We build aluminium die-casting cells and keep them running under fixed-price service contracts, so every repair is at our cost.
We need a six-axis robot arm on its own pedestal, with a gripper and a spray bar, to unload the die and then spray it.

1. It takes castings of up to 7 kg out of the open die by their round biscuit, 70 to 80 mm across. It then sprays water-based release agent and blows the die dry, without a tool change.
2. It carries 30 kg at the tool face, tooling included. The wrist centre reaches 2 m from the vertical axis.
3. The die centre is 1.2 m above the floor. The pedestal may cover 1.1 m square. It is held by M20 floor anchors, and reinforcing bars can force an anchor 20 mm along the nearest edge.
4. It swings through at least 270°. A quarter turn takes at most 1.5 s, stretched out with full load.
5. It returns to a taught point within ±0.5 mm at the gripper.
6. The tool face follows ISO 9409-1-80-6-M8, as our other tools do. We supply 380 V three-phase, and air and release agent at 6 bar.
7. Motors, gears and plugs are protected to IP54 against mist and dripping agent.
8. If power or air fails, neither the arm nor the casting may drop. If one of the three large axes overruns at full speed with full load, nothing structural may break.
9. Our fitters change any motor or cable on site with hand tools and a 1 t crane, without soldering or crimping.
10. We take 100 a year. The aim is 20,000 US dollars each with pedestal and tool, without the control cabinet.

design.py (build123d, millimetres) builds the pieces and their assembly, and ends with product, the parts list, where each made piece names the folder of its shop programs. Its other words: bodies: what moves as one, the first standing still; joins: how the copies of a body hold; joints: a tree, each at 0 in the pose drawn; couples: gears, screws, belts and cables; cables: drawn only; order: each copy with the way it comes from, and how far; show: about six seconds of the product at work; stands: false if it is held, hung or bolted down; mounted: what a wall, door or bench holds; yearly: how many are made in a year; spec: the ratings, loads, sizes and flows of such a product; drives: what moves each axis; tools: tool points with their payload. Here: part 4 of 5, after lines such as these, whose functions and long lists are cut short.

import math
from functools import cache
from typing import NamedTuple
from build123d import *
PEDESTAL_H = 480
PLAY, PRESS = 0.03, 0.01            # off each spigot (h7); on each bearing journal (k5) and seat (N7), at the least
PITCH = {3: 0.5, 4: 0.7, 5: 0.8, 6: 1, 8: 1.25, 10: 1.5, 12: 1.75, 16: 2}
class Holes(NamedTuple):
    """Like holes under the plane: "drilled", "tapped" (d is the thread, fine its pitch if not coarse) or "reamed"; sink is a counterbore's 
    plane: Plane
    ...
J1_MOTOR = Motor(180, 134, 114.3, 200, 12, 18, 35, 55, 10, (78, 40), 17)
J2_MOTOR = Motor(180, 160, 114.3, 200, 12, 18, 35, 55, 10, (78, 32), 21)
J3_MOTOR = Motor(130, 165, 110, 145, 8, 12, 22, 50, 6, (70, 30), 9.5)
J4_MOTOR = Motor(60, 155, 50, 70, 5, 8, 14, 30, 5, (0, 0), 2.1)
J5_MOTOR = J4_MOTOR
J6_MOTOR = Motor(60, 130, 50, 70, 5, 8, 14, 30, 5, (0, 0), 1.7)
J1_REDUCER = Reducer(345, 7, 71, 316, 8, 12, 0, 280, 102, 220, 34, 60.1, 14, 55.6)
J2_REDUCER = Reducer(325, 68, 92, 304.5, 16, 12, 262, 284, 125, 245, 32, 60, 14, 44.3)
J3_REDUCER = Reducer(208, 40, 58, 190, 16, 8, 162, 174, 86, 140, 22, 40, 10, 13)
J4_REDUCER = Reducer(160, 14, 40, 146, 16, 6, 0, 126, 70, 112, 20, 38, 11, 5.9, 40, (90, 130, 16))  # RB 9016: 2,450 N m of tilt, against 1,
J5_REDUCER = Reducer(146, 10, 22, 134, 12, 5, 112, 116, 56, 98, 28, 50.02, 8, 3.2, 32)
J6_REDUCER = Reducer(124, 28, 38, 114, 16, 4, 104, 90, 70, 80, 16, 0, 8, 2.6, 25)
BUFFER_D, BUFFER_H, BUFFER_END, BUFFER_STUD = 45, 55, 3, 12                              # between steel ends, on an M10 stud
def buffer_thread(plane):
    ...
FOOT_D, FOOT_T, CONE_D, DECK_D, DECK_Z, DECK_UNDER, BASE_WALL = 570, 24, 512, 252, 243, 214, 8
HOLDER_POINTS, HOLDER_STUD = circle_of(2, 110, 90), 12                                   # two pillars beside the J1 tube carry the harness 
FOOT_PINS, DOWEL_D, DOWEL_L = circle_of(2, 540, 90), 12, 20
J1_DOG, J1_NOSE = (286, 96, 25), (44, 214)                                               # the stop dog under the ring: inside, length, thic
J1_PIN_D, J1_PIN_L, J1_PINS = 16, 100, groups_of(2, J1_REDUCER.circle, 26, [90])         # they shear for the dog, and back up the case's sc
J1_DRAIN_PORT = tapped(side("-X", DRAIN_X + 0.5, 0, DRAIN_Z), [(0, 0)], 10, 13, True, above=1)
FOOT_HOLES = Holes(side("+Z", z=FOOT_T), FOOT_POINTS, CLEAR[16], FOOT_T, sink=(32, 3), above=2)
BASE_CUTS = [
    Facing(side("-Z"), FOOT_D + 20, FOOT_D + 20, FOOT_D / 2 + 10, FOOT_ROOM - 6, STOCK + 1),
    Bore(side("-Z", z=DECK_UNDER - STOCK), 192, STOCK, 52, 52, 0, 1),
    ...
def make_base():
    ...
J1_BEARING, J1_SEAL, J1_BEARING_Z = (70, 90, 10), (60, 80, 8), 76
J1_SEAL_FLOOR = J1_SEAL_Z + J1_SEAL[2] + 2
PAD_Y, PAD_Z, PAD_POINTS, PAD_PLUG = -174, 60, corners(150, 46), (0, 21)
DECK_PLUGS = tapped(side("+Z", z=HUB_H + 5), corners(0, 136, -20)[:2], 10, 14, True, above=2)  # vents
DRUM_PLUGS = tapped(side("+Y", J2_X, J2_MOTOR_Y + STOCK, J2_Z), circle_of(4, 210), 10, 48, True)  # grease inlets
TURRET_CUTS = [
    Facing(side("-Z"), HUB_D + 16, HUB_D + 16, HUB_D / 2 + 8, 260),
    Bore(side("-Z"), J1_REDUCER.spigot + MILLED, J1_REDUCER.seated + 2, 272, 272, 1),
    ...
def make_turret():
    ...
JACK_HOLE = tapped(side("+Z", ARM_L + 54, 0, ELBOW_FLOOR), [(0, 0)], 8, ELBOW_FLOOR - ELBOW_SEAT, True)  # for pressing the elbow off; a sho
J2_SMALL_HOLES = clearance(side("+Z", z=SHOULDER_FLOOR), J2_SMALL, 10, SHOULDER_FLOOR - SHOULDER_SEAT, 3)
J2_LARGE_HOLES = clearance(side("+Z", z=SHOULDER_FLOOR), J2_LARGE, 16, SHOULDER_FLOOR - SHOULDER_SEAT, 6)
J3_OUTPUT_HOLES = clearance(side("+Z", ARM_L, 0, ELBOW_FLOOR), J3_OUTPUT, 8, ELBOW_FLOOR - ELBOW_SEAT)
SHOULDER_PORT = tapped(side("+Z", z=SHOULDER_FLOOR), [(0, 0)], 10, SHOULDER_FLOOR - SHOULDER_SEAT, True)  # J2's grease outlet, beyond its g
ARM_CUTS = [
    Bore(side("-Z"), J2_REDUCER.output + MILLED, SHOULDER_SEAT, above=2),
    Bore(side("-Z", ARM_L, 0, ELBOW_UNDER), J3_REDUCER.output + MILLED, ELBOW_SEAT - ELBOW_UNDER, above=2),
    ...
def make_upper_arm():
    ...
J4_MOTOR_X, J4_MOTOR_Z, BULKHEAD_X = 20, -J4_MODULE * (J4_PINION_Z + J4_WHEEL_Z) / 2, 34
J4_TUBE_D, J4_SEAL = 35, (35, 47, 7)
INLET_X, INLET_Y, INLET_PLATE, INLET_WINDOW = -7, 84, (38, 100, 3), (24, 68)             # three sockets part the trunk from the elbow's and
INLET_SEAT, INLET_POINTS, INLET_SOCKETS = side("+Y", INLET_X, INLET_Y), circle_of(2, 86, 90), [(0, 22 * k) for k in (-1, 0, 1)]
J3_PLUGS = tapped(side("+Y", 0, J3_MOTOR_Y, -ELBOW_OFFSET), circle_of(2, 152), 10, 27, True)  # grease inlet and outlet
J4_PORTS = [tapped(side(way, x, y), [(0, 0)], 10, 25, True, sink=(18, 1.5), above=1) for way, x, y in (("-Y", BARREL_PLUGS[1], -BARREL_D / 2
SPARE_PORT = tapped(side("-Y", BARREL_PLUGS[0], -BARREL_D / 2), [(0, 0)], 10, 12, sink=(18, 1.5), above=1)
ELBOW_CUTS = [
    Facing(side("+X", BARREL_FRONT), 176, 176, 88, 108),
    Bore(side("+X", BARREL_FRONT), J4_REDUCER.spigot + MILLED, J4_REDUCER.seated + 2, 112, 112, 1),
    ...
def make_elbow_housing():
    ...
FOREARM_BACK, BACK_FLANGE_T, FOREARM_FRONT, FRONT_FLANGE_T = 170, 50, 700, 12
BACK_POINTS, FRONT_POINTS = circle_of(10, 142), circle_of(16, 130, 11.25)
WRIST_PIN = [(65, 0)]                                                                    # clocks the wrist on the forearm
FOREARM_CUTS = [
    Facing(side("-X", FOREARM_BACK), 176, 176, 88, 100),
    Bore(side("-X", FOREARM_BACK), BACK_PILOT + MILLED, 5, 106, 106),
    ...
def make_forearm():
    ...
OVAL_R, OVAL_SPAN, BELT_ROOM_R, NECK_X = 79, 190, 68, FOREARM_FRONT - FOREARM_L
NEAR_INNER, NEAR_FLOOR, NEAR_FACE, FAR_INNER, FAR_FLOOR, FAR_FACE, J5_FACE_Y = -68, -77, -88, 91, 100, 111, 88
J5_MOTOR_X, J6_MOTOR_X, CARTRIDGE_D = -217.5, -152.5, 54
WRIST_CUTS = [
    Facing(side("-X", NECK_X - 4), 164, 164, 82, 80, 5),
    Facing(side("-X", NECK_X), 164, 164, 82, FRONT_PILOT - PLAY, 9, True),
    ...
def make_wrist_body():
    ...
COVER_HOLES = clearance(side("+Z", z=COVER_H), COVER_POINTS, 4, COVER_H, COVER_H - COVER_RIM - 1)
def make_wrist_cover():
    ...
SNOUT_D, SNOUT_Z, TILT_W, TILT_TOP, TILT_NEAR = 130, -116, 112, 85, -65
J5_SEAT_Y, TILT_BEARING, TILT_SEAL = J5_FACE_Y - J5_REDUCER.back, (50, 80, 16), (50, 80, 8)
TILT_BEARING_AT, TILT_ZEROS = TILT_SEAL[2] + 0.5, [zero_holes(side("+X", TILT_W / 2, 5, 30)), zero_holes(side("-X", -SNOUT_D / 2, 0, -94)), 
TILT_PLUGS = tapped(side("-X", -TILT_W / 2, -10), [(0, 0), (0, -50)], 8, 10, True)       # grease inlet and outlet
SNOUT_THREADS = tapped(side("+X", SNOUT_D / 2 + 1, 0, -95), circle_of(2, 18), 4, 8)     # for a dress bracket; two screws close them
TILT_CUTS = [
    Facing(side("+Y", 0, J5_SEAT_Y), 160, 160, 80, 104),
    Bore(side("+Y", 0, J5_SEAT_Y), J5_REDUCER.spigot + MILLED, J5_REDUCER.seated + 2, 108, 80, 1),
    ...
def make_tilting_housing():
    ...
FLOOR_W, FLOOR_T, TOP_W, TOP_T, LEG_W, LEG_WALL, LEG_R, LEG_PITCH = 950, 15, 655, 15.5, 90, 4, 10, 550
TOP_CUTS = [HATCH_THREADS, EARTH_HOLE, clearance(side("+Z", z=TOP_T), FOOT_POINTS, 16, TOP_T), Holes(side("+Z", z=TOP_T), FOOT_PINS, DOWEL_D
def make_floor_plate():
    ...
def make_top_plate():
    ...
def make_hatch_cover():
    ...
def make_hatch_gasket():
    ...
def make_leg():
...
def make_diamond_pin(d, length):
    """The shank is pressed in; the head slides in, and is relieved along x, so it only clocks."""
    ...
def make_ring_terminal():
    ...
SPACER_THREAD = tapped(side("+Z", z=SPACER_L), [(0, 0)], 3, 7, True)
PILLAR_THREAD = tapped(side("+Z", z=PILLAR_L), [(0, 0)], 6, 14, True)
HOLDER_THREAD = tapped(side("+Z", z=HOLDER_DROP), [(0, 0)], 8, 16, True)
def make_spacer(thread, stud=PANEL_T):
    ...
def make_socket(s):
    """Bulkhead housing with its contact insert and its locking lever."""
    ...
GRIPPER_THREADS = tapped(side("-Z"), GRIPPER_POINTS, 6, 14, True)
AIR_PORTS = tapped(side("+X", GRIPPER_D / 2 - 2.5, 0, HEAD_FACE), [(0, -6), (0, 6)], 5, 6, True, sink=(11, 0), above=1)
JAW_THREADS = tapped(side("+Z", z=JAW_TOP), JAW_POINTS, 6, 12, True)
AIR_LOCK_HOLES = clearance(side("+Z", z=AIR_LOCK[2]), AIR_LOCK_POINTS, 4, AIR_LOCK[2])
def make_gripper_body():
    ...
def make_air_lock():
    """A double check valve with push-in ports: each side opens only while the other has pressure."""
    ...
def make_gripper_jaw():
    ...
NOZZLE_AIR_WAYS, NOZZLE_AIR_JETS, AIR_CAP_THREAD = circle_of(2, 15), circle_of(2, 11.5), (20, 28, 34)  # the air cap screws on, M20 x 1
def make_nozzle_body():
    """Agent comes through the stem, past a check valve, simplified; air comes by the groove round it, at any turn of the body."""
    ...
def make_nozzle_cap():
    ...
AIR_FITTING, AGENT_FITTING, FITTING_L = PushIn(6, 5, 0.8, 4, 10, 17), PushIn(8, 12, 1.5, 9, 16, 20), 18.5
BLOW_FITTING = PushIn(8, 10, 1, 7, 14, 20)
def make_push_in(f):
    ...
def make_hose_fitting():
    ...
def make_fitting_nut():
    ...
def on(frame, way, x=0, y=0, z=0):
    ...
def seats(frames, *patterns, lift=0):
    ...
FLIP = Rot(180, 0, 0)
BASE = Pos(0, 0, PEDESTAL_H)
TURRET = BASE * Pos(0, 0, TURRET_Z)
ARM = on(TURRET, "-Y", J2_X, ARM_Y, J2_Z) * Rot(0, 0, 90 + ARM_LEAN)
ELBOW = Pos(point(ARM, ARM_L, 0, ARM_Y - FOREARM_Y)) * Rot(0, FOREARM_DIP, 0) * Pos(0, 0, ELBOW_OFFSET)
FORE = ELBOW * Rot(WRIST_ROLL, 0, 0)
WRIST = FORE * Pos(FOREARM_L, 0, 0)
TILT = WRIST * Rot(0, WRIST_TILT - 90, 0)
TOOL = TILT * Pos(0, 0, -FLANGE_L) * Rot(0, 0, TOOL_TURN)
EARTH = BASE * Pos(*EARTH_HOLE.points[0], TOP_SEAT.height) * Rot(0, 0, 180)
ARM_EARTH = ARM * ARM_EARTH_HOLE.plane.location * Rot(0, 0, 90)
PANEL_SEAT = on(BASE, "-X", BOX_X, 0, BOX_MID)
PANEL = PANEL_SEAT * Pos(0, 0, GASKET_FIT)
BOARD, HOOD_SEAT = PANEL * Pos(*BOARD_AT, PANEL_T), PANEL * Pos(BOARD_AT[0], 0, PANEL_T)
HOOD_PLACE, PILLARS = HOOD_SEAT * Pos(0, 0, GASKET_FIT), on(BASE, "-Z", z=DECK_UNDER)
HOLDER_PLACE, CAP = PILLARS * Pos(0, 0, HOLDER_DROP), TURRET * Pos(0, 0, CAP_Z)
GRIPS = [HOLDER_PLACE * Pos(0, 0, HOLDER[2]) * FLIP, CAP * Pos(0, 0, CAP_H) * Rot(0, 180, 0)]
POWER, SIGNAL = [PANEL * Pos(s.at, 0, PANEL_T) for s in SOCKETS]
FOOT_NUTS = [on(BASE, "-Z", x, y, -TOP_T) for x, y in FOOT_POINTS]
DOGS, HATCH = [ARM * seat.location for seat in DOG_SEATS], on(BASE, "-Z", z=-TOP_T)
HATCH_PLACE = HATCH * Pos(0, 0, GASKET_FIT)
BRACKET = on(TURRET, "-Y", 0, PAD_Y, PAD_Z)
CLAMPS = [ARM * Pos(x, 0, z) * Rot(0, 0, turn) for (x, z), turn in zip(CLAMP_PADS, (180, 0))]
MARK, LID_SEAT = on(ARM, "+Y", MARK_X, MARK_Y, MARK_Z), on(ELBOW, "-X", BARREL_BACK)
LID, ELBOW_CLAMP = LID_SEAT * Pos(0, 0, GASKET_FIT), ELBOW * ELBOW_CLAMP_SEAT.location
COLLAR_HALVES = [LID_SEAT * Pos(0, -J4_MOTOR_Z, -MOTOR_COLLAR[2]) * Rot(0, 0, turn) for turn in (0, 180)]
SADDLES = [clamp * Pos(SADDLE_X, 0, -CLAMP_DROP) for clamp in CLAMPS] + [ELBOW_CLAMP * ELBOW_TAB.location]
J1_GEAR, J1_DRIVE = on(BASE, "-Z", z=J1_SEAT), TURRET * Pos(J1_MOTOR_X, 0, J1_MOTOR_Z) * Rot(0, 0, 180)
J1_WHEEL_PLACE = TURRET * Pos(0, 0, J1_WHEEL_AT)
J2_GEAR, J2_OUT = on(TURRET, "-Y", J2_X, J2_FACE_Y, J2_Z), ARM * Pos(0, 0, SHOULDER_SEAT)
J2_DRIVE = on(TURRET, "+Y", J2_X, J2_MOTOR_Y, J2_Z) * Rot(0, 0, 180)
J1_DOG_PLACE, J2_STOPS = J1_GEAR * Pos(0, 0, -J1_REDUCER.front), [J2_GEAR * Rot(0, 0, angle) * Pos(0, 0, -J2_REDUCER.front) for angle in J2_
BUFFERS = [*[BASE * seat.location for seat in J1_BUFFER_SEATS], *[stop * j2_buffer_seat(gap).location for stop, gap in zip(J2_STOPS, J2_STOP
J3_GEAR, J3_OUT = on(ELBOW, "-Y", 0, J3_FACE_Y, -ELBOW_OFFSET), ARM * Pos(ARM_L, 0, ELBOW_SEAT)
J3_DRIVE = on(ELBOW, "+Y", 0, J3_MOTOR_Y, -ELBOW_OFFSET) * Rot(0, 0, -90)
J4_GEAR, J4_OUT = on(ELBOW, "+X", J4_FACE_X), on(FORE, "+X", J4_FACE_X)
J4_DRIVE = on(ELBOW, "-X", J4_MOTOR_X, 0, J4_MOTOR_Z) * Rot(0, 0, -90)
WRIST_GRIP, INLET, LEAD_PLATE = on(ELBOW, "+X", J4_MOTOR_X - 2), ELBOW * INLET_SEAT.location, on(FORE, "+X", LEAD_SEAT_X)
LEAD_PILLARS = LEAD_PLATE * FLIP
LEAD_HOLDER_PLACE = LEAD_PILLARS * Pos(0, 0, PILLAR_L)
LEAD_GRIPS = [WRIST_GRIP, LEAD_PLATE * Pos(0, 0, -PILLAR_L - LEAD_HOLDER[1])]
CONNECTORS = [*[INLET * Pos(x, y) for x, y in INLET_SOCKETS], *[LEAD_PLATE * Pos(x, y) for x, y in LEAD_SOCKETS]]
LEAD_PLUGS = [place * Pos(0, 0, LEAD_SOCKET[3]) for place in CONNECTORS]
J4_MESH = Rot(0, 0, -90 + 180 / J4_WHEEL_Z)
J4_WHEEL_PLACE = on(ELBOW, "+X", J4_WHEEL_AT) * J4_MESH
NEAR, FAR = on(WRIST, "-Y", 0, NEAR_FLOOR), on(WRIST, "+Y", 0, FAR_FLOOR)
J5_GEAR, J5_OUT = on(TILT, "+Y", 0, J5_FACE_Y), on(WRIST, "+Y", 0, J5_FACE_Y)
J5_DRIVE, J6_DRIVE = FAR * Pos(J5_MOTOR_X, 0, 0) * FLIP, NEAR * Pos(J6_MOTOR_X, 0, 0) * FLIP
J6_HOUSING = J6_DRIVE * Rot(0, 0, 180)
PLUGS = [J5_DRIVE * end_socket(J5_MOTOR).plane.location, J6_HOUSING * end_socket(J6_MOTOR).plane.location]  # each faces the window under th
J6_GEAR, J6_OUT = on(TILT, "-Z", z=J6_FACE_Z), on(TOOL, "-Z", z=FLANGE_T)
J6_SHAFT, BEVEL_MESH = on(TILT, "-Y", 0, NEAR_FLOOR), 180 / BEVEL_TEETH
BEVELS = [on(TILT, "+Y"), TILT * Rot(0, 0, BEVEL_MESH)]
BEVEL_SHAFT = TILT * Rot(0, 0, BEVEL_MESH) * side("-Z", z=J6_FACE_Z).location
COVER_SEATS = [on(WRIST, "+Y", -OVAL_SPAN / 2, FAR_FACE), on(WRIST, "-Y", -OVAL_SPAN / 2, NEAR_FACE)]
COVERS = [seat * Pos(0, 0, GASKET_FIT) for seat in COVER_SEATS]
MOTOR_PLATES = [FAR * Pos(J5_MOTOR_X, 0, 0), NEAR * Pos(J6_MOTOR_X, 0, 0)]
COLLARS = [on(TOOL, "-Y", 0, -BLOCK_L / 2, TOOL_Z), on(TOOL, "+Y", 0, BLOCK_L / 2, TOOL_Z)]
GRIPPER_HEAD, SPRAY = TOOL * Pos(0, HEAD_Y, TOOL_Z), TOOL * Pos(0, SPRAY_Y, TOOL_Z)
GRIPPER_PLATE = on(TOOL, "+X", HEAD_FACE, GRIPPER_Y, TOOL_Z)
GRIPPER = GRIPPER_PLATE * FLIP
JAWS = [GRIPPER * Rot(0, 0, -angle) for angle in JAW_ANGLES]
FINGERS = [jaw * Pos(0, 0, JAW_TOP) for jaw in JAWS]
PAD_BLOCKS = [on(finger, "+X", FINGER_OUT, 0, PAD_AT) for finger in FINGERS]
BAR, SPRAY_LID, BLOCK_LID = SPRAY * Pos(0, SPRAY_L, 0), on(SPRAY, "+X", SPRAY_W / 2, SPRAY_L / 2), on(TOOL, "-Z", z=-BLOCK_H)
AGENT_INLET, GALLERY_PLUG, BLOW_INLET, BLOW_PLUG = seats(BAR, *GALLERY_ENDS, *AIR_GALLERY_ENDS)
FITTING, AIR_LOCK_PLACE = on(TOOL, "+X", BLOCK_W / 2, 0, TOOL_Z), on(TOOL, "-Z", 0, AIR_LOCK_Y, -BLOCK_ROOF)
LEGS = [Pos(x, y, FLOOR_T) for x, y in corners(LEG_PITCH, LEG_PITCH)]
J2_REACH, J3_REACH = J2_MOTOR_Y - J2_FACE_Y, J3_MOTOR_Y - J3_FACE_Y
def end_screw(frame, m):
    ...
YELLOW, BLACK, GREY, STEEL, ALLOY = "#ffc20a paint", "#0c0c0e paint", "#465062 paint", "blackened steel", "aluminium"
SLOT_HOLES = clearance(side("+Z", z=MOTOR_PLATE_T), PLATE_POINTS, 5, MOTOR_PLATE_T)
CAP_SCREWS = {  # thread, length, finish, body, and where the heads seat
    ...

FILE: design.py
    "J2 output screw": (10, 45, YELLOW, "upper arm", seats(ARM, J2_SMALL_HOLES)),
    "J2 output bolt": (16, 50, YELLOW, "upper arm", seats(ARM, J2_LARGE_HOLES)),
    "J3 output screw": (8, 40, YELLOW, "upper arm", seats(ARM, J3_OUTPUT_HOLES)),
    "Thread-locked clamp screw": (5, 12, YELLOW, "upper arm", seats(CLAMPS, CLAMP_HOLES)),
    "Thread-locked saddle screw": (5, 12, YELLOW, "upper arm", seats(SADDLES[:2], TAB_HOLES)),
    "Thread-locked elbow saddle screw": (5, 12, YELLOW, "elbow", seats(SADDLES[2], TAB_HOLES)),
    "Thread-locked elbow clamp screw": (5, 14, YELLOW, "elbow", seats(ELBOW_CLAMP, CLAMP_HOLES)),
    "Zero plate screw": (5, 10, YELLOW, "upper arm", seats(MARK, MARK_HOLES)),
    "Dog screw": (16, 65, STEEL, "upper arm", seats(DOGS, DOG_HOLE)),
    "Blanking screw": (8, 16, YELLOW, "upper arm", seats(ARM, JACK_HOLE)),
    "J3 case screw": (8, 35, YELLOW, "elbow", seats(J3_GEAR, J3_REDUCER.holes)),
    "J3 motor screw": (8, 25, STEEL, "elbow", seats(J3_DRIVE, J3_MOTOR.holes)),
    "J3 gear screw": (6, 30, STEEL, "J3 rotor", end_screw(J3_DRIVE, J3_MOTOR)),
    "J4 case screw": (6, 40, YELLOW, "elbow", seats(J4_GEAR, J4_REDUCER.holes)),
    "J4 motor screw": (5, 16, STEEL, "elbow", seats(J4_DRIVE, J4_MOTOR.holes)),
    "J4 wheel screw": (4, 16, STEEL, "J4 input", seats(J4_WHEEL_PLACE, J4_WHEEL_HOLES)),
    "Elbow lid screw": (4, 10, YELLOW, "elbow", seats(LID, LID_HOLES)),
    "Elbow socket screw": (4, 10, STEEL, "elbow", seats(INLET, INLET_HOLES)),
    "Wrist socket screw": (4, 12, STEEL, "forearm", seats(LEAD_PLATE, LEAD_PLATE_HOLES)),
    "Lead holder screw": (6, 16, STEEL, "forearm", seats(LEAD_HOLDER_PLACE, LEAD_HOLDER_HOLES)),
    "J4 output screw": (8, 30, STEEL, "forearm", seats(J4_OUT, J4_RING_HOLES)),
    "Forearm screw": (8, 70, YELLOW, "forearm", [on(FORE, "+X", FOREARM_BACK + BACK_FLANGE_T) * Pos(x, y) for x, y in BACK_POINTS]),
    "Wrist screw": (6, 25, YELLOW, "forearm", [on(FORE, "-X", FOREARM_FRONT - FRONT_FLANGE_T) * Pos(x, y) for x, y in FRONT_POINTS]),
    "J5 output screw": (6, 30, STEEL, "forearm", seats(FAR, CARTRIDGE_HOLES)),
    "Cartridge screw": (6, 16, STEEL, "forearm", seats(NEAR, CARTRIDGE_HOLES)),
    "J5 end screw": (4, 16, STEEL, "J5 input", [on(J5_OUT, "-Z", z=-J5_REDUCER.length)]),
    "Plug screw": (3, 10, STEEL, "forearm", seats(PLUGS, PLUG_HOLES)),
    "J5 motor screw": (5, 14, STEEL, "forearm", seats(J5_DRIVE, J5_MOTOR.holes)),
    "J6 motor screw": (5, 14, STEEL, "forearm", seats(J6_DRIVE, J6_MOTOR.holes)),
    "Motor plate screw": (5, 16, STEEL, "forearm", seats(MOTOR_PLATES, SLOT_HOLES)),
    "Cover screw": (4, 20, YELLOW, "forearm", seats(COVERS, COVER_HOLES)),
    "J5 case screw": (5, 25, YELLOW, "tilt", seats(J5_GEAR, J5_REDUCER.holes)),
    "J6 case screw": (4, 20, YELLOW, "tilt", seats(J6_GEAR, J6_REDUCER.holes)),
    "Snout screw": (4, 6, YELLOW, "tilt", seats(TILT, SNOUT_THREADS)),
    "Flange screw": (6, 25, STEEL, "tool", seats(J6_OUT, TOOL_FLANGE_HOLES)),
    "Tool screw": (8, 30, STEEL, "tool", seats(TOOL, BLOCK_HOLES)),
    "Air lock screw": (4, 45, STEEL, "tool", seats(AIR_LOCK_PLACE, AIR_LOCK_HOLES)),
    "Block lid screw": (4, 10, "zinc steel", "tool", seats(BLOCK_LID, BLOCK_LID_HOLES)),
    "Collar screw": (5, 30, STEEL, "tool", seats(COLLARS, COLLAR_HOLES)),
    "Gripper plate screw": (6, 16, STEEL, "tool", seats(GRIPPER_PLATE, HEAD_HOLES)),
    "Gripper screw": (6, 16, STEEL, "tool", seats(GRIPPER_PLATE, GRIPPER_HOLES)),
    "Nozzle bar screw": (5, 25, STEEL, "tool", seats(SPRAY, BAR_HOLES)),
    "Spray lid screw": (4, 10, "zinc steel", "tool", seats(SPRAY_LID, SPRAY_LID_HOLES)),
    "Finger screw": (6, 16, STEEL, None, seats(FINGERS, FINGER_HOLES)),
    "Pad screw": (6, 35, STEEL, None, seats(PAD_BLOCKS, PAD_BLOCK_HOLE))}
KEY_TOP = J5_MOTOR.shaft / 2 + KEY_RISE[J5_MOTOR.key]
SET_SCREWS = {
    "J1 grease plug": (10, 12, YELLOW, "turret", [BRACKET * Pos(*PAD_PLUG, 4)]),
    "J1 deck plug": (10, 10, YELLOW, "turret", seats(TURRET, DECK_PLUGS)),
    "J1 drain plug": (10, 10, STEEL, "base", seats(BASE, J1_DRAIN_PORT)),
    "J2 grease plug": (10, 12, YELLOW, "turret", seats(TURRET, DRUM_PLUGS)),
    "J2 outlet plug": (10, 10, YELLOW, "upper arm", seats(ARM, SHOULDER_PORT)),
    "J3 grease plug": (10, 12, YELLOW, "elbow", seats(ELBOW, J3_PLUGS)),
    "Wrist grease plug": (8, 8, YELLOW, "tilt", seats(TILT, TILT_PLUGS)),
    "J4 grease plug": (10, 8, YELLOW, "elbow", seats(ELBOW, *J4_PORTS, lift=0.5)),
    "Barrel plug": (10, 8, YELLOW, "elbow", seats(ELBOW, SPARE_PORT, lift=0.5)),
    "J4 pinion screw": (4, 6, STEEL, "J4 rotor", [on(J4_DRIVE, "+X", KEY_TOP + 6, 0, HUB_SCREW_Z)]),
    "Pulley screw": (4, 6, STEEL, None, [on(drive, "+X", KEY_TOP + 6, 0, HUB_SCREW_Z) for drive in (J5_DRIVE, J6_DRIVE)]),
    "Driven pulley screw": (4, 12, STEEL, None, [on(shaft, "+X", SHAFT_D / 2 + KEY_RISE[4] + 12, 0, DRIVEN_SCREW.plane.origin.Z) for shaft in (FAR, J6_SHAFT)]),
    "Bevel screw": (4, 6, STEEL, None, [on(bevel, "+X", SHAFT_D / 2 + KEY_RISE[4] + 6, 0, BEVEL_SCREW_Z) for bevel in BEVELS])}
DOG_SCREWS = {  # their points enter the tubes, and their shoulders bear on them
    "Collar set screw": (8, 16, STEEL, "tool", seats(COLLARS, *COLLAR_GRIPS, lift=TOOL_TUBE_D / 2 + 12 - 38)),
    "Head set screw": (8, 20, "zinc steel", "tool", seats(GRIPPER_HEAD, *HEAD_GRIPS, lift=TOOL_TUBE_D / 2 + 16 - HEAD_H / 2)),
    "Spray set screw": (8, 16, "zinc steel", "tool", seats(SPRAY, *SPRAY_GRIPS, lift=TOOL_TUBE_D / 2 + 12 - SPRAY_H / 2))}
SCREWS = {**CAP_SCREWS, **SET_SCREWS, **DOG_SCREWS}


def screws(name):
    m, length, _, _, places = SCREWS[name]
    screw = (make_cap_screw if name in CAP_SCREWS else make_set_screw if name in SET_SCREWS else make_dog_screw)(m, length)
    return [place * screw for place in places]


def copied(piece, places):
    return [place * piece for place in places]


def main_bearings(frame, r, cycloidal):
    return copied(make_unit_bearing(r.bearing), [frame * Pos(0, 0, z) for z, _ in bearing_spans(r, cycloidal)])


def input_bearings(frame, shaft):
    return copied(make_unit_bearing(shaft.bearing), [frame * Pos(0, 0, z) for z in shaft.at])


def case_seal(frame, r):
    bore, cord, z = reducer_o_ring(r)
    return frame * Pos(0, 0, z) * make_o_ring(bore, cord)


def output_seal(frame, r):
    bore, cord = output_o_ring(r)
    return frame * Pos(0, 0, -0.3 * cord) * make_o_ring(bore, cord)


def motor_seal(frame, m):
    bore, cord = motor_o_ring(m)
    return frame * Pos(0, 0, 0.3 * cord) * make_o_ring(bore, cord)


if __name__ == "__main__":
    shaft_bearings, pulley_bearings = [[frame * Pos(0, 0, z) for frame in (FAR, NEAR)] for z in (-CARTRIDGE_L, PULLEY_BEARING_Z)]
    assembly = Compound(children=[
        make_floor_plate(),  # Floor plate-1
        *copied(make_leg(), LEGS),  # Leg
        Pos(0, 0, PEDESTAL_H - TOP_T) * make_top_plate(),  # Top plate-1
        BASE * Pos(*FOOT_PINS[0], -DOWEL_L / 2) * make_dowel(DOWEL_D, DOWEL_L),  # Foot dowel-1
        BASE * Pos(*FOOT_PINS[1], -DOWEL_L / 2) * Rot(0, 0, 90) * make_diamond_pin(DOWEL_D, DOWEL_L),  # Foot diamond pin-1
        HATCH * make_hatch_gasket(),  # Hatch gasket-1
        HATCH_PLACE * make_hatch_cover(),  # Hatch cover-1
        BASE * make_base(),  # Base-1
        *copied(make_ring(*WASHER), seats(BASE, FOOT_HOLES) + FOOT_NUTS),  # Foot washer
        *copied(make_nut(), [place * Pos(0, 0, WASHER[3]) for place in FOOT_NUTS]),  # Foot nut
        PANEL_SEAT * make_connector_gasket(),  # Connector gasket-1
        PANEL * make_connector_plate(),  # Connector plate-1
        POWER * make_socket(POWER_SOCKET),  # Base socket-1
        SIGNAL * make_socket(SIGNAL_SOCKET),  # Signal socket-1
        *copied(make_spacer(SPACER_THREAD), [BOARD * Pos(x, y) for x, y in BOARD_POINTS]),  # Board spacer
        BOARD * Pos(0, 0, SPACER_L) * make_battery_board(),  # Battery board-1
        HOOD_SEAT * Pos(0, HOOD_EYE[0]) * make_grommet(HOOD_EYE[1], 3, PANEL_T, True),  # Battery grommet-1
        HOOD_SEAT * make_battery_gasket(),  # Battery gasket-1
        HOOD_PLACE * make_battery_cover(),  # Battery cover-1
        *copied(make_spacer(HOLDER_THREAD, HOLDER_STUD), [PILLARS * Pos(x, y) for x, y in HOLDER_POINTS]),  # Holder pillar

        HOLDER_PLACE * make_harness_holder(),  # Harness holder-1
        CAP * make_harness_cap(),  # Harness cap-1
        *copied(make_dowel(J1_PIN_D, J1_PIN_L), [J1_DOG_PLACE * Pos(x, y, J1_DOG[2] - J1_PIN_L) for x, y in J1_PINS]),  # J1 stop pin
        J1_DOG_PLACE * make_j1_stop_dog(),  # J1 stop dog-1
        *copied(make_buffer(), BUFFERS),  # End buffer
        J2_STOPS[0] * make_j2_rear_stop(),  # J2 rear stop-1
        J2_STOPS[1] * make_j2_front_stop(),  # J2 front stop-1
        *copied(make_dowel(DOWEL_D + 2 * PRESS, 2 * DOWEL_L), seats(J2_STOPS, J2_STOP_PIN, lift=-DOWEL_L)),  # J2 stop pin
        *copied(make_stop_dog(), DOGS),  # Stop dog
        BASE * Pos(0, 0, DECK_UNDER) * make_j1_cable_tube(),  # J1 cable tube-1
        BASE * Pos(0, 0, DECK_UNDER + sum(J1_TUBE_GROOVE) / 2) * make_o_ring(*J1_TUBE_SEAL),  # J1 tube O-ring-1
        *copied(make_cable_grip(GRIP_D, GRIP_L, HARNESS_WAYS), GRIPS),  # Harness grip
        on(BASE, "-Z", z=DECK_UNDER - 6) * make_grommet(GRIP_D, 47, 12),  # J1 tube grommet-1
        *copied(make_ring_terminal(), [EARTH, ARM_EARTH]),  # Earth lug
        J1_GEAR * make_reducer_output(J1_REDUCER, True, J1_THREADS, J1_HUB),  # J1 reducer carrier-1
        J1_GEAR * make_reducer_case(J1_REDUCER, True),  # J1 reducer case-1
        *main_bearings(J1_GEAR, J1_REDUCER, True),  # J1 main bearing
        J1_GEAR * make_j1_input(),  # J1 reducer input-1
        case_seal(J1_GEAR, J1_REDUCER),  # J1 case O-ring-1
        J1_WHEEL_PLACE * make_j1_wheel(),  # J1 gear wheel-1
        TURRET * Pos(0, 0, J1_BEARING_Z) * make_race(J1_BEARING, False),  # J1 wheel bearing inner-1
        TURRET * Pos(0, 0, J1_BEARING_Z) * make_race(J1_BEARING, True),  # J1 wheel bearing outer-1
        TURRET * Pos(0, 0, J1_SEAL_FLOOR) * FLIP * make_lip_seal(J1_SEAL),  # J1 shaft seal-1
        TURRET * make_turret(),  # Turret-1
        J1_DRIVE * make_motor_housing(J1_MOTOR),  # J1 motor housing-1
        J1_DRIVE * make_motor_stator(J1_MOTOR),  # J1 motor stator-1
        J1_DRIVE * make_motor_rotor(J1_MOTOR),  # J1 motor rotor-1
        J1_DRIVE * make_motor_brake(J1_MOTOR),  # J1 brake-1
        J1_DRIVE * make_motor_encoder(J1_MOTOR),  # J1 encoder-1
        motor_seal(J1_DRIVE, J1_MOTOR),  # J1 motor O-ring-1
        J1_DRIVE * make_j1_pinion(),  # J1 pinion-1
        BRACKET * make_valve_bracket(),  # Valve bracket-1
        J2_GEAR * make_reducer_case(J2_REDUCER, True),  # J2 reducer case-1
        *main_bearings(J2_GEAR, J2_REDUCER, True),  # J2 main bearing
        J2_OUT * make_reducer_output(J2_REDUCER, True, J2_THREADS),  # J2 reducer carrier-1
        J2_DRIVE * make_input_gear(J2_MOTOR, J2_REDUCER, J2_REACH),  # J2 input gear-1
        case_seal(J2_GEAR, J2_REDUCER),  # J2 case O-ring-1
        output_seal(J2_OUT, J2_REDUCER),  # J2 output O-ring-1
        J2_DRIVE * make_motor_housing(J2_MOTOR),  # J2 motor housing-1
        J2_DRIVE * make_motor_stator(J2_MOTOR),  # J2 motor stator-1
        J2_DRIVE * make_motor_rotor(J2_MOTOR),  # J2 motor rotor-1
        J2_DRIVE * make_motor_brake(J2_MOTOR),  # J2 brake-1
        J2_DRIVE * make_motor_encoder(J2_MOTOR),  # J2 encoder-1
        motor_seal(J2_DRIVE, J2_MOTOR),  # J2 motor O-ring-1
        ARM * make_upper_arm(),  # Upper arm-1
        *copied(make_cable_clamp(), CLAMPS),  # Cable clamp
        ELBOW_CLAMP * make_elbow_clamp(),  # Elbow clamp-1
        *copied(make_cable_saddle(), SADDLES),  # Cable saddle
        MARK * make_zero_plate(),  # Zero plate-1
        J3_OUT * make_reducer_output(J3_REDUCER, True, J3_THREADS),  # J3 reducer carrier-1
        J3_GEAR * make_reducer_case(J3_REDUCER, True),  # J3 reducer case-1
        *main_bearings(J3_GEAR, J3_REDUCER, True),  # J3 main bearing
        J3_DRIVE * make_input_gear(J3_MOTOR, J3_REDUCER, J3_REACH),  # J3 input gear-1
        case_seal(J3_GEAR, J3_REDUCER),  # J3 case O-ring-1
        output_seal(J3_OUT, J3_REDUCER),  # J3 output O-ring-1
        ELBOW * make_elbow_housing(),  # Elbow housing-1
        J3_DRIVE * make_motor_housing(J3_MOTOR),  # J3 motor housing-1
        J3_DRIVE * make_motor_stator(J3_MOTOR),  # J3 motor stator-1
        J3_DRIVE * make_motor_rotor(J3_MOTOR),  # J3 motor rotor-1
        J3_DRIVE * make_motor_brake(J3_MOTOR),  # J3 brake-1
        J3_DRIVE * make_motor_encoder(J3_MOTOR),  # J3 encoder-1
        motor_seal(J3_DRIVE, J3_MOTOR),  # J3 motor O-ring-1
        J4_DRIVE * make_motor_housing(J4_MOTOR, True),  # J4 motor housing-1
        J4_DRIVE * make_motor_stator(J4_MOTOR),  # J4 motor stator-1
        J4_DRIVE * make_motor_rotor(J4_MOTOR),  # J4 motor rotor-1
        J4_DRIVE * make_motor_brake(J4_MOTOR),  # J4 brake-1
        J4_DRIVE * make_motor_encoder(J4_MOTOR),  # J4 encoder-1
        motor_seal(J4_DRIVE, J4_MOTOR),  # J4 motor O-ring-1
        J4_DRIVE * make_j4_pinion(),  # J4 pinion-1
        J4_WHEEL_PLACE * make_j4_wheel(),  # J4 gear wheel-1
        J4_GEAR * J4_MESH * make_j4_input(),  # J4 wave generator-1
        J4_GEAR * make_reducer_case(J4_REDUCER, False, shaft=J4_INPUT),  # J4 circular spline-1
        *main_bearings(J4_GEAR, J4_REDUCER, False),  # J4 crossed roller bearing
        *input_bearings(J4_GEAR, J4_INPUT),  # J4 input bearing
        J4_OUT * make_reducer_output(J4_REDUCER, False, [*J4_THREADS, J4_INPUT]),  # J4 flexspline-1
        case_seal(J4_GEAR, J4_REDUCER),  # J4 case O-ring-1
        output_seal(J4_OUT, J4_REDUCER),  # J4 output O-ring-1
        on(ELBOW, "+X", BULKHEAD_X - J4_SEAL[2]) * make_lip_seal(J4_SEAL),  # J4 shaft seal-1
        *copied(make_cable_grip(LEAD_GRIP_D, LEAD_HOLDER[1], WRIST_WAYS), LEAD_GRIPS),  # Wrist lead grip
        *copied(make_motor_collar(), COLLAR_HALVES),  # Motor collar
        LID_SEAT * make_lid_gasket(),  # Lid gasket-1
        LID * make_elbow_lid(),  # Elbow lid-1
        LID * Pos(*LID_EYE[:2], LID_T) * make_grommet(LID_EYE[2], 8, LID_T, True),  # Lid grommet-1
        INLET * make_elbow_socket_plate(),  # Elbow socket plate-1
        LEAD_PLATE * make_wrist_socket_plate(),  # Wrist socket plate-1
        *copied(make_lead_socket(), CONNECTORS),  # Lead socket
        *copied(make_lead_nut(), [place * Pos(0, 0, INLET_PLATE[2] if k < len(INLET_SOCKETS) else PANEL_T) for k, place in enumerate(CONNECTORS)]),  # Socket nut
        *copied(make_lead_plug(), LEAD_PLUGS),  # Lead plug
        *copied(make_spacer(PILLAR_THREAD), [LEAD_PILLARS * Pos(x, y) for x, y in LEAD_PILLAR_POINTS]),  # Lead pillar
        LEAD_HOLDER_PLACE * make_lead_holder(),  # Lead holder-1
        J4_OUT * make_j4_output_ring(),  # J4 output ring-1
        on(FORE, "+X", J4_TUBE_X) * make_j4_cable_tube(),  # J4 cable tube-1
        on(FORE, "+X", J4_TUBE_X + J4_TUBE_L + 4) * make_grommet(J4_TUBE_BORE, 27, J4_TUBE_L + 4),  # J4 tube liner-1
        FORE * make_forearm(),  # Forearm-1
        WRIST * make_wrist_body(),  # Wrist body-1
        on(WRIST, "-X", NECK_X) * Pos(*WRIST_PIN[0], -8) * make_diamond_pin(8, 16),  # Wrist dowel-1
        *copied(make_cover_gasket(), COVER_SEATS),  # Cover gasket
        *copied(make_wrist_cover(), COVERS),  # Wrist cover
        *copied(make_bearing_cartridge(), [FAR, NEAR]),  # Bearing cartridge
        *copied(make_race(SHAFT_BEARING, False), shaft_bearings),  # Shaft bearing inner
        *copied(make_race(SHAFT_BEARING, True), shaft_bearings),  # Shaft bearing outer
        *copied(make_race(PULLEY_BEARING, False), pulley_bearings),  # Pulley bearing inner
        *copied(make_race(PULLEY_BEARING, True), pulley_bearings),  # Pulley bearing outer
        *copied(make_pulley_shaft(), [FAR, J6_SHAFT]),  # Pulley shaft
        *copied(make_circlip(), [frame * Pos(0, 0, -CARTRIDGE_L - CLIP_T) for frame in (FAR, J6_SHAFT)]),  # Circlip
        *copied(make_key(), [frame * seat.plane.location for seat in SHAFT_KEYSEATS for frame in (FAR, J6_SHAFT)]),  # Shaft key
        *copied(make_lip_seal(SHAFT_SEAL), [on(frame, "-Z", z=SHAFT_SEAL_Z) for frame in (FAR, NEAR)]),  # Pulley shaft seal
        *copied(make_driven_pulley(), [FAR, J6_SHAFT]),  # Driven pulley
        BEVELS[0] * make_ring(SHAFT_D + 0.05, 18, NEAR_FLOOR + CARTRIDGE_L + CLIP_T, BEVEL_BACK),  # Bevel shim-1
        *copied(make_motor_plug(), PLUGS),  # Motor plug
        *copied(make_motor_plate(), MOTOR_PLATES),  # Motor plate
        *copied(make_motor_pulley(), [J5_DRIVE, J6_DRIVE]),  # Motor pulley
        FAR * make_belt(J5_MOTOR_X),  # J5 belt-1
        NEAR * make_belt(J6_MOTOR_X),  # J6 belt-1
        J5_DRIVE * make_motor_housing(J5_MOTOR),  # J5 motor housing-1
        J5_DRIVE * make_motor_stator(J5_MOTOR),  # J5 motor stator-1
        J5_DRIVE * make_motor_rotor(J5_MOTOR),  # J5 motor rotor-1
        J5_DRIVE * make_motor_brake(J5_MOTOR),  # J5 brake-1
        J5_DRIVE * make_motor_encoder(J5_MOTOR),  # J5 encoder-1
        J6_HOUSING * make_motor_housing(J6_MOTOR),  # J6 motor housing-1
        J6_DRIVE * make_motor_stator(J6_MOTOR),  # J6 motor stator-1
        J6_DRIVE * make_motor_rotor(J6_MOTOR),  # J6 motor rotor-1
        J6_DRIVE * make_motor_brake(J6_MOTOR),  # J6 brake-1
        J6_DRIVE * make_motor_encoder(J6_MOTOR),  # J6 encoder-1
        J5_OUT * make_reducer_output(J5_REDUCER, False, J5_THREADS),  # J5 flexspline-1
        J5_OUT * make_j5_input(),  # J5 wave generator-1
        J5_GEAR * make_reducer_case(J5_REDUCER, False, J5_HUB),  # J5 circular spline-1
        *main_bearings(J5_GEAR, J5_REDUCER, False),  # J5 crossed roller bearing
        case_seal(J5_GEAR, J5_REDUCER),  # J5 case O-ring-1
        output_seal(J5_OUT, J5_REDUCER),  # J5 output O-ring-1
        TILT * make_tilting_housing(),  # Tilting housing-1
        on(TILT, "+Y", 0, TILT_NEAR + TILT_BEARING_AT) * make_race(TILT_BEARING, False),  # Tilt bearing inner-1
        on(TILT, "+Y", 0, TILT_NEAR + TILT_BEARING_AT) * make_race(TILT_BEARING, True),  # Tilt bearing outer-1
        on(TILT, "+Y", 0, TILT_NEAR) * make_lip_seal(TILT_SEAL),  # Tilt shaft seal-1
        *copied(make_bevel_gear(), BEVELS),  # Bevel gear
        BEVEL_SHAFT * make_j6_input(),  # J6 wave generator-1
        J6_GEAR * make_reducer_case(J6_REDUCER, False, shaft=J6_INPUT),  # J6 circular spline-1
        *main_bearings(J6_GEAR, J6_REDUCER, False),  # J6 crossed roller bearing
        *input_bearings(J6_GEAR, J6_INPUT),  # J6 input bearing
        J6_OUT * make_reducer_output(J6_REDUCER, False, J6_THREADS),  # J6 flexspline-1
        case_seal(J6_GEAR, J6_REDUCER),  # J6 case O-ring-1
        J6_OUT * make_tool_flange(),  # Tool flange-1
        TOOL * Pos(*FLANGE_PIN[0], -8) * make_diamond_pin(8, 16),  # Tool dowel-1
        TOOL * make_tool_block(),  # Tool block-1
        BLOCK_LID * make_block_lid(),  # Block lid-1
        FITTING * make_hose_fitting(),  # Hose fitting-1
        FITTING * Pos(0, 0, -18) * make_fitting_nut(),  # Fitting nut-1
        *copied(make_tube_collar(), COLLARS),  # Tube collar
        COLLARS[0] * Pos(0, 0, -TUBE_SEAT) * make_gripper_tube(),  # Gripper tube-1
        COLLARS[1] * Pos(0, 0, -TUBE_SEAT) * make_spray_tube(),  # Spray tube-1
        GRIPPER_HEAD * make_gripper_head(),  # Gripper head-1
        GRIPPER_PLATE * make_gripper_plate(),  # Gripper plate-1
        GRIPPER * make_gripper_body(),  # Gripper body-1
        *copied(make_push_in(AIR_FITTING), seats(GRIPPER, AIR_PORTS)),  # Air fitting
        AIR_LOCK_PLACE * make_air_lock(),  # Air lock-1
        *copied(make_gripper_jaw(), JAWS),  # Gripper jaw
        *copied(make_finger(), FINGERS),  # Finger
        *copied(make_grip_pad(), [finger * Plane((FINGER_OUT - FINGER_T, -GRIP_PAD_T / 2, PAD_AT), x_dir=(0, 0, 1), z_dir=(0, 1, 0)).location for finger in FINGERS]),  # Grip pad
        *copied(make_pad_block(), PAD_BLOCKS),  # Pad block
        SPRAY * make_spray_box(),  # Spray box-1
        SPRAY_LID * make_spray_lid(),  # Spray lid-1
        BAR * make_nozzle_bar(),  # Nozzle bar-1
        AGENT_INLET * make_push_in(AGENT_FITTING),  # Agent fitting-1
        GALLERY_PLUG * make_set_screw(12, 10),  # Gallery plug-1
        BLOW_INLET * make_push_in(BLOW_FITTING),  # Spray air fitting-1
        BLOW_PLUG * make_set_screw(10, 8),  # Air gallery plug-1
        *copied(make_nozzle_body(), seats(BAR, NOZZLE_PORTS)),  # Nozzle body
        *copied(make_nozzle_cap(), seats(BAR, NOZZLE_PORTS)),  # Nozzle cap
        *screws("Foot bolt"),  # Foot bolt
        *screws("Earth screw"),  # Earth screw
        *screws("Hatch screw"),  # Hatch screw
        *screws("Arm earth screw"),  # Arm earth screw
        *screws("J1 output screw"),  # J1 output screw
        *screws("J1 tube screw"),  # J1 tube screw
        *screws("Connector plate screw"),  # Connector plate screw
        *screws("Socket screw"),  # Socket screw
        *screws("Battery cover screw"),  # Battery cover screw
        *screws("Holder screw"),  # Holder screw
        *screws("Harness cap screw"),  # Harness cap screw
        *screws("Board screw"),  # Board screw
        *screws("J1 case screw"),  # J1 case screw
        *screws("J1 dog screw"),  # J1 dog screw
        *screws("J1 wheel screw"),  # J1 wheel screw
        *screws("J1 pinion screw"),  # J1 pinion screw
        *screws("J1 motor screw"),  # J1 motor screw
        *screws("Thread-locked bracket screw"),  # Thread-locked bracket screw
        *screws("J2 case screw"),  # J2 case screw
        *screws("J2 stop screw"),  # J2 stop screw
        *screws("J2 motor screw"),  # J2 motor screw
        *screws("J2 gear screw"),  # J2 gear screw
        *screws("J2 output screw"),  # J2 output screw
        *screws("J2 output bolt"),  # J2 output bolt
        *screws("J3 output screw"),  # J3 output screw
        *screws("Thread-locked clamp screw"),  # Thread-locked clamp screw
        *screws("Thread-locked saddle screw"),  # Thread-locked saddle screw
        *screws("Zero plate screw"),  # Zero plate screw
        *screws("Thread-locked elbow saddle screw"),  # Thread-locked elbow saddle screw
        *screws("Thread-locked elbow clamp screw"),  # Thread-locked elbow clamp screw
        *screws("Dog screw"),  # Dog screw
        *screws("Blanking screw"),  # Blanking screw
        *screws("J3 case screw"),  # J3 case screw
        *screws("J3 motor screw"),  # J3 motor screw
        *screws("J3 gear screw"),  # J3 gear screw
        *screws("J4 case screw"),  # J4 case screw
        *screws("J4 motor screw"),  # J4 motor screw
        *screws("J4 wheel screw"),  # J4 wheel screw
        *screws("Elbow lid screw"),  # Elbow lid screw
        *screws("Elbow socket screw"),  # Elbow socket screw
        *screws("Wrist socket screw"),  # Wrist socket screw
        *screws("Lead holder screw"),  # Lead holder screw
        *screws("J4 output screw"),  # J4 output screw
        *screws("Forearm screw"),  # Forearm screw
        *screws("Wrist screw"),  # Wrist screw
        *screws("J5 output screw"),  # J5 output screw
        *screws("Cartridge screw"),  # Cartridge screw
        *screws("J5 end screw"),  # J5 end screw
        *screws("Plug screw"),  # Plug screw
        *screws("J5 motor screw"),  # J5 motor screw
        *screws("J6 motor screw"),  # J6 motor screw
        *screws("Motor plate screw"),  # Motor plate screw
        *screws("Cover screw"),  # Cover screw
        *screws("J5 case screw"),  # J5 case screw
        *screws("J6 case screw"),  # J6 case screw
        *screws("Snout screw"),  # Snout screw
        *screws("Flange screw"),  # Flange screw
        *screws("Tool screw"),  # Tool screw
        *screws("Air lock screw"),  # Air lock screw
        *screws("Block lid screw"),  # Block lid screw
        *screws("Collar screw"),  # Collar screw
        *screws("Gripper plate screw"),  # Gripper plate screw
        *screws("Gripper screw"),  # Gripper screw
        *screws("Nozzle bar screw"),  # Nozzle bar screw
        *screws("Spray lid screw"),  # Spray lid screw
        *screws("Finger screw"),  # Finger screw
        *screws("Pad screw"),  # Pad screw
        *screws("J1 grease plug"),  # J1 grease plug
        *screws("J1 deck plug"),  # J1 deck plug
        *screws("J1 drain plug"),  # J1 drain plug
        *screws("J2 grease plug"),  # J2 grease plug
        *screws("J2 outlet plug"),  # J2 outlet plug
        *screws("J3 grease plug"),  # J3 grease plug
        *screws("Wrist grease plug"),  # Wrist grease plug
        *screws("J4 grease plug"),  # J4 grease plug
        *screws("Barrel plug"),  # Barrel plug
        *screws("J4 pinion screw"),  # J4 pinion screw
        *screws("Pulley screw"),  # Pulley screw
        *screws("Driven pulley screw"),  # Driven pulley screw
        *screws("Bevel screw"),  # Bevel screw
        *screws("Collar set screw"),  # Collar set screw
        *screws("Head set screw"),  # Head set screw
        *screws("Spray set screw"),  # Spray set screw
    ])

# ---------------------------------------------------------------- the product
def every(*names):
    return [f"{name}-{k + 1}" for name in names for k in range(COUNTS.get(name, 1))]


def one(name, *numbers):
    return [f"{name}-{number}" for number in numbers]


def made(material, finish, *cuts):
    return {"material": material, "finish": finish, "threads": [t for cut in cuts if isinstance(cut, Holes) for t in cut.threads()]}


def bought(name, finish, material, grams, *holes):
    return {"bought": name, "finish": finish, "material": material, "grams": round(grams, 1), "threads": [t for h in holes for t in h.threads()]}


def male(d, pitch, length):
    return {"male": True, "d": d, "pitch": pitch, "from": [0, 0, 0], "to": [0, 0, -length]}


def fine_thread(outside, d, z0, z1, pitch=0.75):
    return {"male": outside, "d": d, "pitch": pitch, "from": [0, 0, z0], "to": [0, 0, z1]}


def motor_pieces(axis, m, rating, brake, finish, *socket):
    name, g = f"{axis} AC servo motor {rating}, with thermal protector, 24 V brake {brake} N m and 17-bit multi-turn absolute encoder", 1000 * m.kg
    return {f"{axis} motor housing": bought(name, finish, "aluminium", 0.27 * g, *socket), f"{axis} motor stator": bought(name, "copper", "steel", 0.38 * g),
            f"{axis} motor rotor": bought(name, "steel", "steel", 0.21 * g, shaft_end(m)), f"{axis} brake": bought(name, "zinc steel", "steel", 0.12 * g),
            f"{axis} encoder": bought(name, "green plastic", "PC", 0.02 * g)}


def cycloidal_pieces(axis, r, name, source, threads, *input_threads):
    g = 1000 * r.kg
    return {f"{axis} reducer case": bought(name, YELLOW, "steel", 0.36 * g, *CASE_HOLES.get(r, [])), f"{axis} reducer carrier": bought(name, YELLOW, "steel", 0.54 * g, *threads),
            f"{axis} main bearing": bought(name, "steel", "steel", 0.03 * g), f"{axis} {source}": bought(name, "steel", "steel", 0.04 * g, *input_threads),
            f"{axis} case O-ring": o_ring(*reducer_o_ring(r)[:2])}


def ring_grams(size):
    """A bearing weighs four fifths of a steel ring of its size."""
    return 0.8 * 0.00785 * math.pi / 4 * (size[1] ** 2 - size[0] ** 2) * size[2]


def strain_wave_pieces(axis, r, name, threads, *input_threads, shaft=None):
    bearings = {f"{axis} crossed roller bearing": ring_grams(r.bearing), **({f"{axis} input bearing": ring_grams(shaft.bearing)} if shaft else {})}
    g = 1000 * r.kg - ring_grams(r.bearing) - (2 * ring_grams(shaft.bearing) if shaft else 0)
    return {f"{axis} circular spline": bought(name, YELLOW, "steel", 0.55 * g), f"{axis} flexspline": bought(name, YELLOW, "steel", 0.3 * g, *threads),
            f"{axis} wave generator": bought(name, "steel", "steel", 0.15 * g, *input_threads), **{part: bought(name, "steel", "steel", grams) for part, grams in bearings.items()},
            f"{axis} case O-ring": o_ring(*reducer_o_ring(r)[:2])}


def o_ring(bore, cord):
    return {"bought": f"ORING {bore:g}x{cord:g}", "material": "rubber NBR"}


def push_in(f, grams):
    return {**bought(f"push-in fitting M{f.thread}x{f.pitch:g} with its sealing ring, tube {f.tube}, 10 bar", "nickel", "brass", grams), "threads": [male(f.thread, f.pitch, f.thread_l)]}


IRON, CAST_ALLOY, MILD, BAR_ALLOY, GEAR_STEEL = "ductile iron", "aluminium A356", "mild steel S235", "aluminium 6061-T6", "case-hardening steel 16MnCr5"
STRONG, TOUGH = "structural steel S355", "alloy steel 42CrMo4"

MADE = {
    "Floor plate": made(MILD, "#5d6168 paint"), "Leg": made(MILD, GREY), "Top plate": made(MILD, GREY, *TOP_CUTS),
    "Hatch cover": made("steel DC01", GREY), "Base": made(IRON, BLACK, *BASE_CUTS), "Connector plate": made(MILD, BLACK, *PANEL_CUTS), "Battery board": made("FR4", "green"),
    **dict.fromkeys(("Hatch gasket", "Connector gasket", "Battery gasket", "Lid gasket"), made("rubber NBR", "black rubber")), "Motor collar": made("foam", "black rubber"),
    "Battery cover": made(BAR_ALLOY, BLACK), "Harness holder": made(BAR_ALLOY, ALLOY), "Harness cap": made(BAR_ALLOY, YELLOW),
    **{name: made(STRONG, YELLOW, buffer_thread(j2_buffer_seat(gap))) for name, gap in zip(("J2 rear stop", "J2 front stop"), J2_STOP_GAPS)},
    "J1 stop dog": made(STRONG, BLACK), "Stop dog": made(STRONG, YELLOW, *DOG_STUDS), "Elbow clamp": made(STRONG, YELLOW),
    "J1 cable tube": made("steel C45", STEEL), "J1 gear wheel": made(TOUGH, "steel"), "J1 pinion": made(GEAR_STEEL, "steel"),
    "Turret": made(IRON, YELLOW, *TURRET_CUTS), "Valve bracket": made(MILD, "#2b2d33 paint"), "Upper arm": made(IRON, YELLOW, *ARM_CUTS),
    "Cable clamp": made(STRONG, YELLOW), "Cable saddle": made(BAR_ALLOY, YELLOW, *SADDLE_CUTS), "Zero plate": made(MILD, YELLOW),
    "Elbow housing": made(CAST_ALLOY, YELLOW, *ELBOW_CUTS), "Elbow lid": made(MILD, YELLOW), "Elbow socket plate": made(MILD, "zinc steel"),
    "Wrist socket plate": made(MILD, "zinc steel", LEAD_PILLAR_THREADS), "Lead holder": made(MILD, "zinc steel"), "J4 pinion": made(GEAR_STEEL, "steel", J4_PINION_HOLE),
    "J4 gear wheel": made(GEAR_STEEL, "steel"), "J4 output ring": made(BAR_ALLOY, YELLOW, *J4_RING_CUTS), "J4 cable tube": made("steel C45", STEEL),
    "Forearm": made(CAST_ALLOY, YELLOW, *FOREARM_CUTS), "Wrist body": made(CAST_ALLOY, YELLOW, *WRIST_CUTS), "Wrist cover": made(CAST_ALLOY, YELLOW),
    "Cover gasket": made("rubber NBR", "#d9a400 rubber"), "Bearing cartridge": made("steel C45", STEEL), "Pulley shaft": made("steel C45", STEEL, SHAFT_THREAD),
    "Motor plate": made(MILD, "zinc steel", *MOTOR_PLATE_CUTS), "Tilting housing": made(CAST_ALLOY, YELLOW, *TILT_CUTS), "Tool flange": made("steel C45", STEEL, *TOOL_FLANGE_CUTS),
    "Tool block": made(BAR_ALLOY, ALLOY, *BLOCK_CUTS), "Block lid": made(BAR_ALLOY, ALLOY), "Tube collar": made(BAR_ALLOY, ALLOY, *COLLAR_GRIPS),
    "Gripper tube": made(BAR_ALLOY, ALLOY), "Spray tube": made(BAR_ALLOY, ALLOY), "Gripper head": made(BAR_ALLOY, ALLOY, *HEAD_CUTS), "Gripper plate": made(BAR_ALLOY, ALLOY),
    "Finger": made(STRONG, "zinc steel"), "Grip pad": made("steel C45", STEEL, *GRIP_PAD_CUTS), "Pad block": made(MILD, STEEL),
    "Spray box": made(BAR_ALLOY, ALLOY, *SPRAY_CUTS), "Spray lid": made(BAR_ALLOY, ALLOY), "Nozzle bar": made(BAR_ALLOY, ALLOY, *BAR_CUTS)}
GRIPPER_NAME, FITTING_NAME = "three-jaw gripper, pneumatic cylinder bore 80, 6 bar, with closing spring of 150 N a jaw and 24 V reed switches", "conduit fitting M50x1.5"
NOZZLE_NAME = "air-atomising release agent spray nozzle M10 with face seal and anti-drip check valve 0.5 bar, 0.9 l/min at 0.4 MPa"
CONNECTOR_NAME = "keyed round servo connector M16x0.75, 250 V, 4 power and 10 signal contacts"
BOUGHT = {
    **motor_pieces("J1", J1_MOTOR, "3 kW 14.3 N m 2000 rpm (3000 at most)", 30, BLACK), **motor_pieces("J2", J2_MOTOR, "3.5 kW 16.7 N m 2000 rpm (3000 at most)", 30, BLACK),
    **motor_pieces("J3", J3_MOTOR, "2 kW 7.7 N m 2500 rpm (3000 at most)", 12, ALLOY), **motor_pieces("J4", J4_MOTOR, "600 W 1.9 N m 3000 rpm (6000 at most)", 2, ALLOY),
    **motor_pieces("J5", J5_MOTOR, "600 W 1.9 N m 3000 rpm (6000 at most)", 2, ALLOY, end_socket(J5_MOTOR)),
    **motor_pieces("J6", J6_MOTOR, "400 W 1.27 N m 3000 rpm (6000 at most)", 1.5, ALLOY, end_socket(J6_MOTOR)),
    **cycloidal_pieces("J1", J1_REDUCER, "hollow cycloidal reducer size 200C, 35:1, 1960 N m", "reducer input", J1_THREADS, J1_HUB_THREADS),
    **cycloidal_pieces("J2", J2_REDUCER, "cycloidal reducer size 320E, 161:1, 3100 N m", "input gear", J2_THREADS),
    **cycloidal_pieces("J3", J3_REDUCER, "cycloidal reducer size 100N, 141:1, 1000 N m", "input gear", J3_THREADS),
    **strain_wave_pieces("J4", J4_REDUCER, "hollow strain wave reducer size 40, 50:1, with input bearings and output bearing RB 9016", J4_THREADS, J4_HUB_THREADS, shaft=J4_INPUT),
    **strain_wave_pieces("J5", J5_REDUCER, "strain wave reducer size 32, 80:1", J5_THREADS),
    **strain_wave_pieces("J6", J6_REDUCER, "strain wave reducer size 25, 50:1, with its input shaft in two bearings", J6_THREADS, shaft=J6_INPUT),
    **{f"{axis} motor O-ring": o_ring(*motor_o_ring(m)) for axis, m in (("J1", J1_MOTOR), ("J2", J2_MOTOR), ("J3", J3_MOTOR), ("J4", J4_MOTOR))},
    **{f"{axis} output O-ring": o_ring(*output_o_ring(r)) for axis, r in (("J2", J2_REDUCER), ("J3", J3_REDUCER), ("J4", J4_REDUCER), ("J5", J5_REDUCER))},
    "J1 tube O-ring": o_ring(*J1_TUBE_SEAL),
    "J1 wheel bearing inner": bought("ball bearing 6814 70x90x10", "steel", "steel", 70), "J1 wheel bearing outer": bought("ball bearing 6814 70x90x10", "steel", "steel", 65),
    "Tilt bearing inner": bought("ball bearing 6010-2RS C3 50x80x16", "steel", "steel", 130), "Tilt bearing outer": bought("ball bearing 6010-2RS C3 50x80x16", "steel", "steel", 130),
    "Shaft bearing inner": bought("ball bearing 6201-2RS C3 12x32x10", "steel", "steel", 15), "Shaft bearing outer": bought("ball bearing 6201-2RS C3 12x32x10", "steel", "steel", 21),
    "Pulley bearing inner": bought("ball bearing 6003-2RS C3 17x35x10", "steel", "steel", 17), "Pulley bearing outer": bought("ball bearing 6003-2RS C3 17x35x10", "steel", "steel", 22),
    "J1 shaft seal": bought("radial shaft seal 60x80x8", "brown rubber", "rubber FKM", 28), "J4 shaft seal": bought("radial shaft seal 35x47x7", "brown rubber", "rubber FKM", 10),
    "Tilt shaft seal": bought("radial shaft seal 50x80x8 with dust lip", "brown rubber", "rubber FKM", 38), "Pulley shaft seal": bought("radial shaft seal 16x28x7", "brown rubber", "rubber FKM", 6),
    "J5 belt": bought("toothed belt HTD 570-5M-15", "black rubber", "rubber CR", 34), "J6 belt": bought("toothed belt HTD 440-5M-15", "black rubber", "rubber CR", 26),
    "Motor pulley": bought("flanged pulley HTD 24-5M-15, bore 14", "steel", "steel", 140, PULLEY_SCREW),
    "Driven pulley": bought("pulley HTD 30-5M-15, bore 12", "steel", "steel", 190, DRIVEN_SCREW),
    "Bevel shim": bought("shim ring DIN 988 12x18x1", "steel", "steel", 1),  # 0.8 to 1.2, chosen for 0.08 to 0.12 of backlash at the pulley
    "Motor plug": bought("angled servo motor plug, keyed, 250 V 12 A, with brake and encoder contacts", "black plastic", "PA6-GF30", 14),
    "Bevel gear": bought("hardened mitre gear module 2, 20 teeth, bore 12", "steel", "steel", 120, BEVEL_SCREW),
    "Shaft key": bought("parallel key DIN 6885 A 4x4x16", "steel", "steel", 2), "Circlip": bought("circlip DIN 471 12x1", STEEL, "spring steel", 0.6),
    "Foot dowel": {"bought": f"ISO2338 {DOWEL_D}x{DOWEL_L}"}, "Foot diamond pin": bought(f"hardened and ground diamond dowel pin {DOWEL_D} n6 x {DOWEL_L}", "steel", "steel", 14),
    "Tool dowel": bought("hardened and ground diamond dowel pin 8 n6 x 16", "steel", "steel", 5), "Foot washer": {"bought": "ISO7089 M16", "finish": STEEL},
    "Wrist dowel": bought("hardened and ground diamond dowel pin 8 n6 x 16", "steel", "steel", 5), "Foot nut": {"bought": "ISO4032 M16", "finish": STEEL},  # class 12, 280 N m
    "J1 stop pin": bought(f"hardened dowel pin ISO 8734 {J1_PIN_D} m6 x {J1_PIN_L}", STEEL, "steel", 157), "J2 stop pin": bought(f"hardened dowel pin ISO 8734 {DOWEL_D} m6 x {2 * DOWEL_L}", "steel", "steel", 35),
    "End buffer": {**bought(f"polyurethane stop buffer {BUFFER_D}x{BUFFER_H}, 95 Shore A, steel ends, stud M10", "#e8a810 rubber", "TPU", 170), "threads": [male(10, PITCH[10], BUFFER_STUD)]},
    "Earth lug": bought("ring terminal M6, 6 mm2, with serrated lock washer", "zinc steel", "copper", 4), "Lid grommet": bought("split cable grommet 30/8", "black rubber", "rubber EPDM", 9),
    "Harness grip": bought("split cable grommet 50, five ways, with strain relief", "black rubber", "rubber EPDM", 30),
    "Wrist lead grip": bought("split cable grommet 37, two ways, with strain relief", "black rubber", "rubber EPDM", 13), "J1 tube grommet": bought("cable grommet 50/47", "black rubber", "rubber EPDM", 7),
    "Air fitting": push_in(AIR_FITTING, 5), "Agent fitting": push_in(AGENT_FITTING, 20), "Gallery plug": {**bought("screw plug DIN 906 M12x1.5", "brass", "brass", 8), "threads": [male(12, 1.5, 10)]},
    "Spray air fitting": push_in(BLOW_FITTING, 15), "Air gallery plug": {**bought("screw plug DIN 906 M10x1", "brass", "brass", 4), "threads": [male(10, 1, 8)]},
    "Base socket": bought("heavy-duty connector Han 24 B, keyed, 400 V, six modules: 6 contacts 70 A, 3 contacts 40 A, 16 contacts 16 A", "#c9ced3 paint", "aluminium", 430),
    "Signal socket": bought("heavy-duty connector Han 16 B, keyed insert Han 72 DD, 250 V 10 A", "#c9ced3 paint", "aluminium", 300),
    "Holder pillar": {**bought(f"hexagon spacer M8x{HOLDER_DROP}, male-female", "zinc steel", "steel", 250), "threads": HOLDER_THREAD.threads() + [male(8, PITCH[8], HOLDER_STUD)]},
    "Lead pillar": {**bought("hexagon spacer M6x70, male-female", "zinc steel", "steel", 45), "threads": PILLAR_THREAD.threads() + [male(6, 1, PANEL_T)]},
    "Battery grommet": bought("cable grommet 8/3", "black rubber", "rubber EPDM", 1), "Air lock": bought("pilot-operated double check valve, tube 6, 10 bar", ALLOY, "aluminium", 90),
    "Board spacer": {**bought("hexagon spacer M3x10, male-female", "brass", "brass", 2), "threads": SPACER_THREAD.threads() + [male(3, 0.5, PANEL_T)]},
    "J4 tube liner": bought("slit cable liner 30/27 x 153, with a lip", "black rubber", "TPU", 30),
    "Lead socket": {**bought(f"{CONNECTOR_NAME}, panel socket with cable clamp", "nickel", "zinc", 32), "threads": [fine_thread(True, LEAD_SOCKET[2], 0, LEAD_SOCKET[3])]},
    "Lead plug": {**bought(f"{CONNECTOR_NAME}, cable plug with cable clamp", "nickel", "zinc", 35), "threads": [fine_thread(False, LEAD_SOCKET[2], -PLUG_GRIP, 0)]},
    "Socket nut": {**bought("lock nut M16x0.75", "nickel", "brass", 2), "threads": [fine_thread(False, LEAD_SOCKET[2], 0, LEAD_NUT[1])]},
    "Hose fitting": {**bought(FITTING_NAME, "zinc steel", "zinc", 260), "threads": [male(HOSE_HOLE, 1.5, FITTING_L)]},
    "Fitting nut": {**bought("lock nut M50x1.5", "zinc steel", "zinc", 30), "threads": [{"male": False, "d": HOSE_HOLE, "pitch": 1.5, "from": [0, 0, 0], "to": [0, 0, 6]}]},
    "Gripper body": bought(GRIPPER_NAME, "#c4c8c6 paint", "aluminium", 2180, GRIPPER_THREADS, AIR_PORTS), "Gripper jaw": bought(GRIPPER_NAME, STEEL, "steel", 90, JAW_THREADS),
    "Nozzle body": {**bought(NOZZLE_NAME, "#1668c4 paint", "aluminium", 80), "threads": [male(10, 1.5, 10), fine_thread(True, *AIR_CAP_THREAD, 1)]},
    "Nozzle cap": {**bought(NOZZLE_NAME, "brass", "brass", 40), "threads": [fine_thread(False, *AIR_CAP_THREAD, 1)]},
    **{name: {"bought": f"ISO4762 M{m}x{length}", "finish": finish} for name, (m, length, finish, _, _) in CAP_SCREWS.items()},
    **{name: {"bought": f"ISO4026 M{m}x{length}", "finish": finish} for name, (m, length, finish, _, _) in SET_SCREWS.items()},
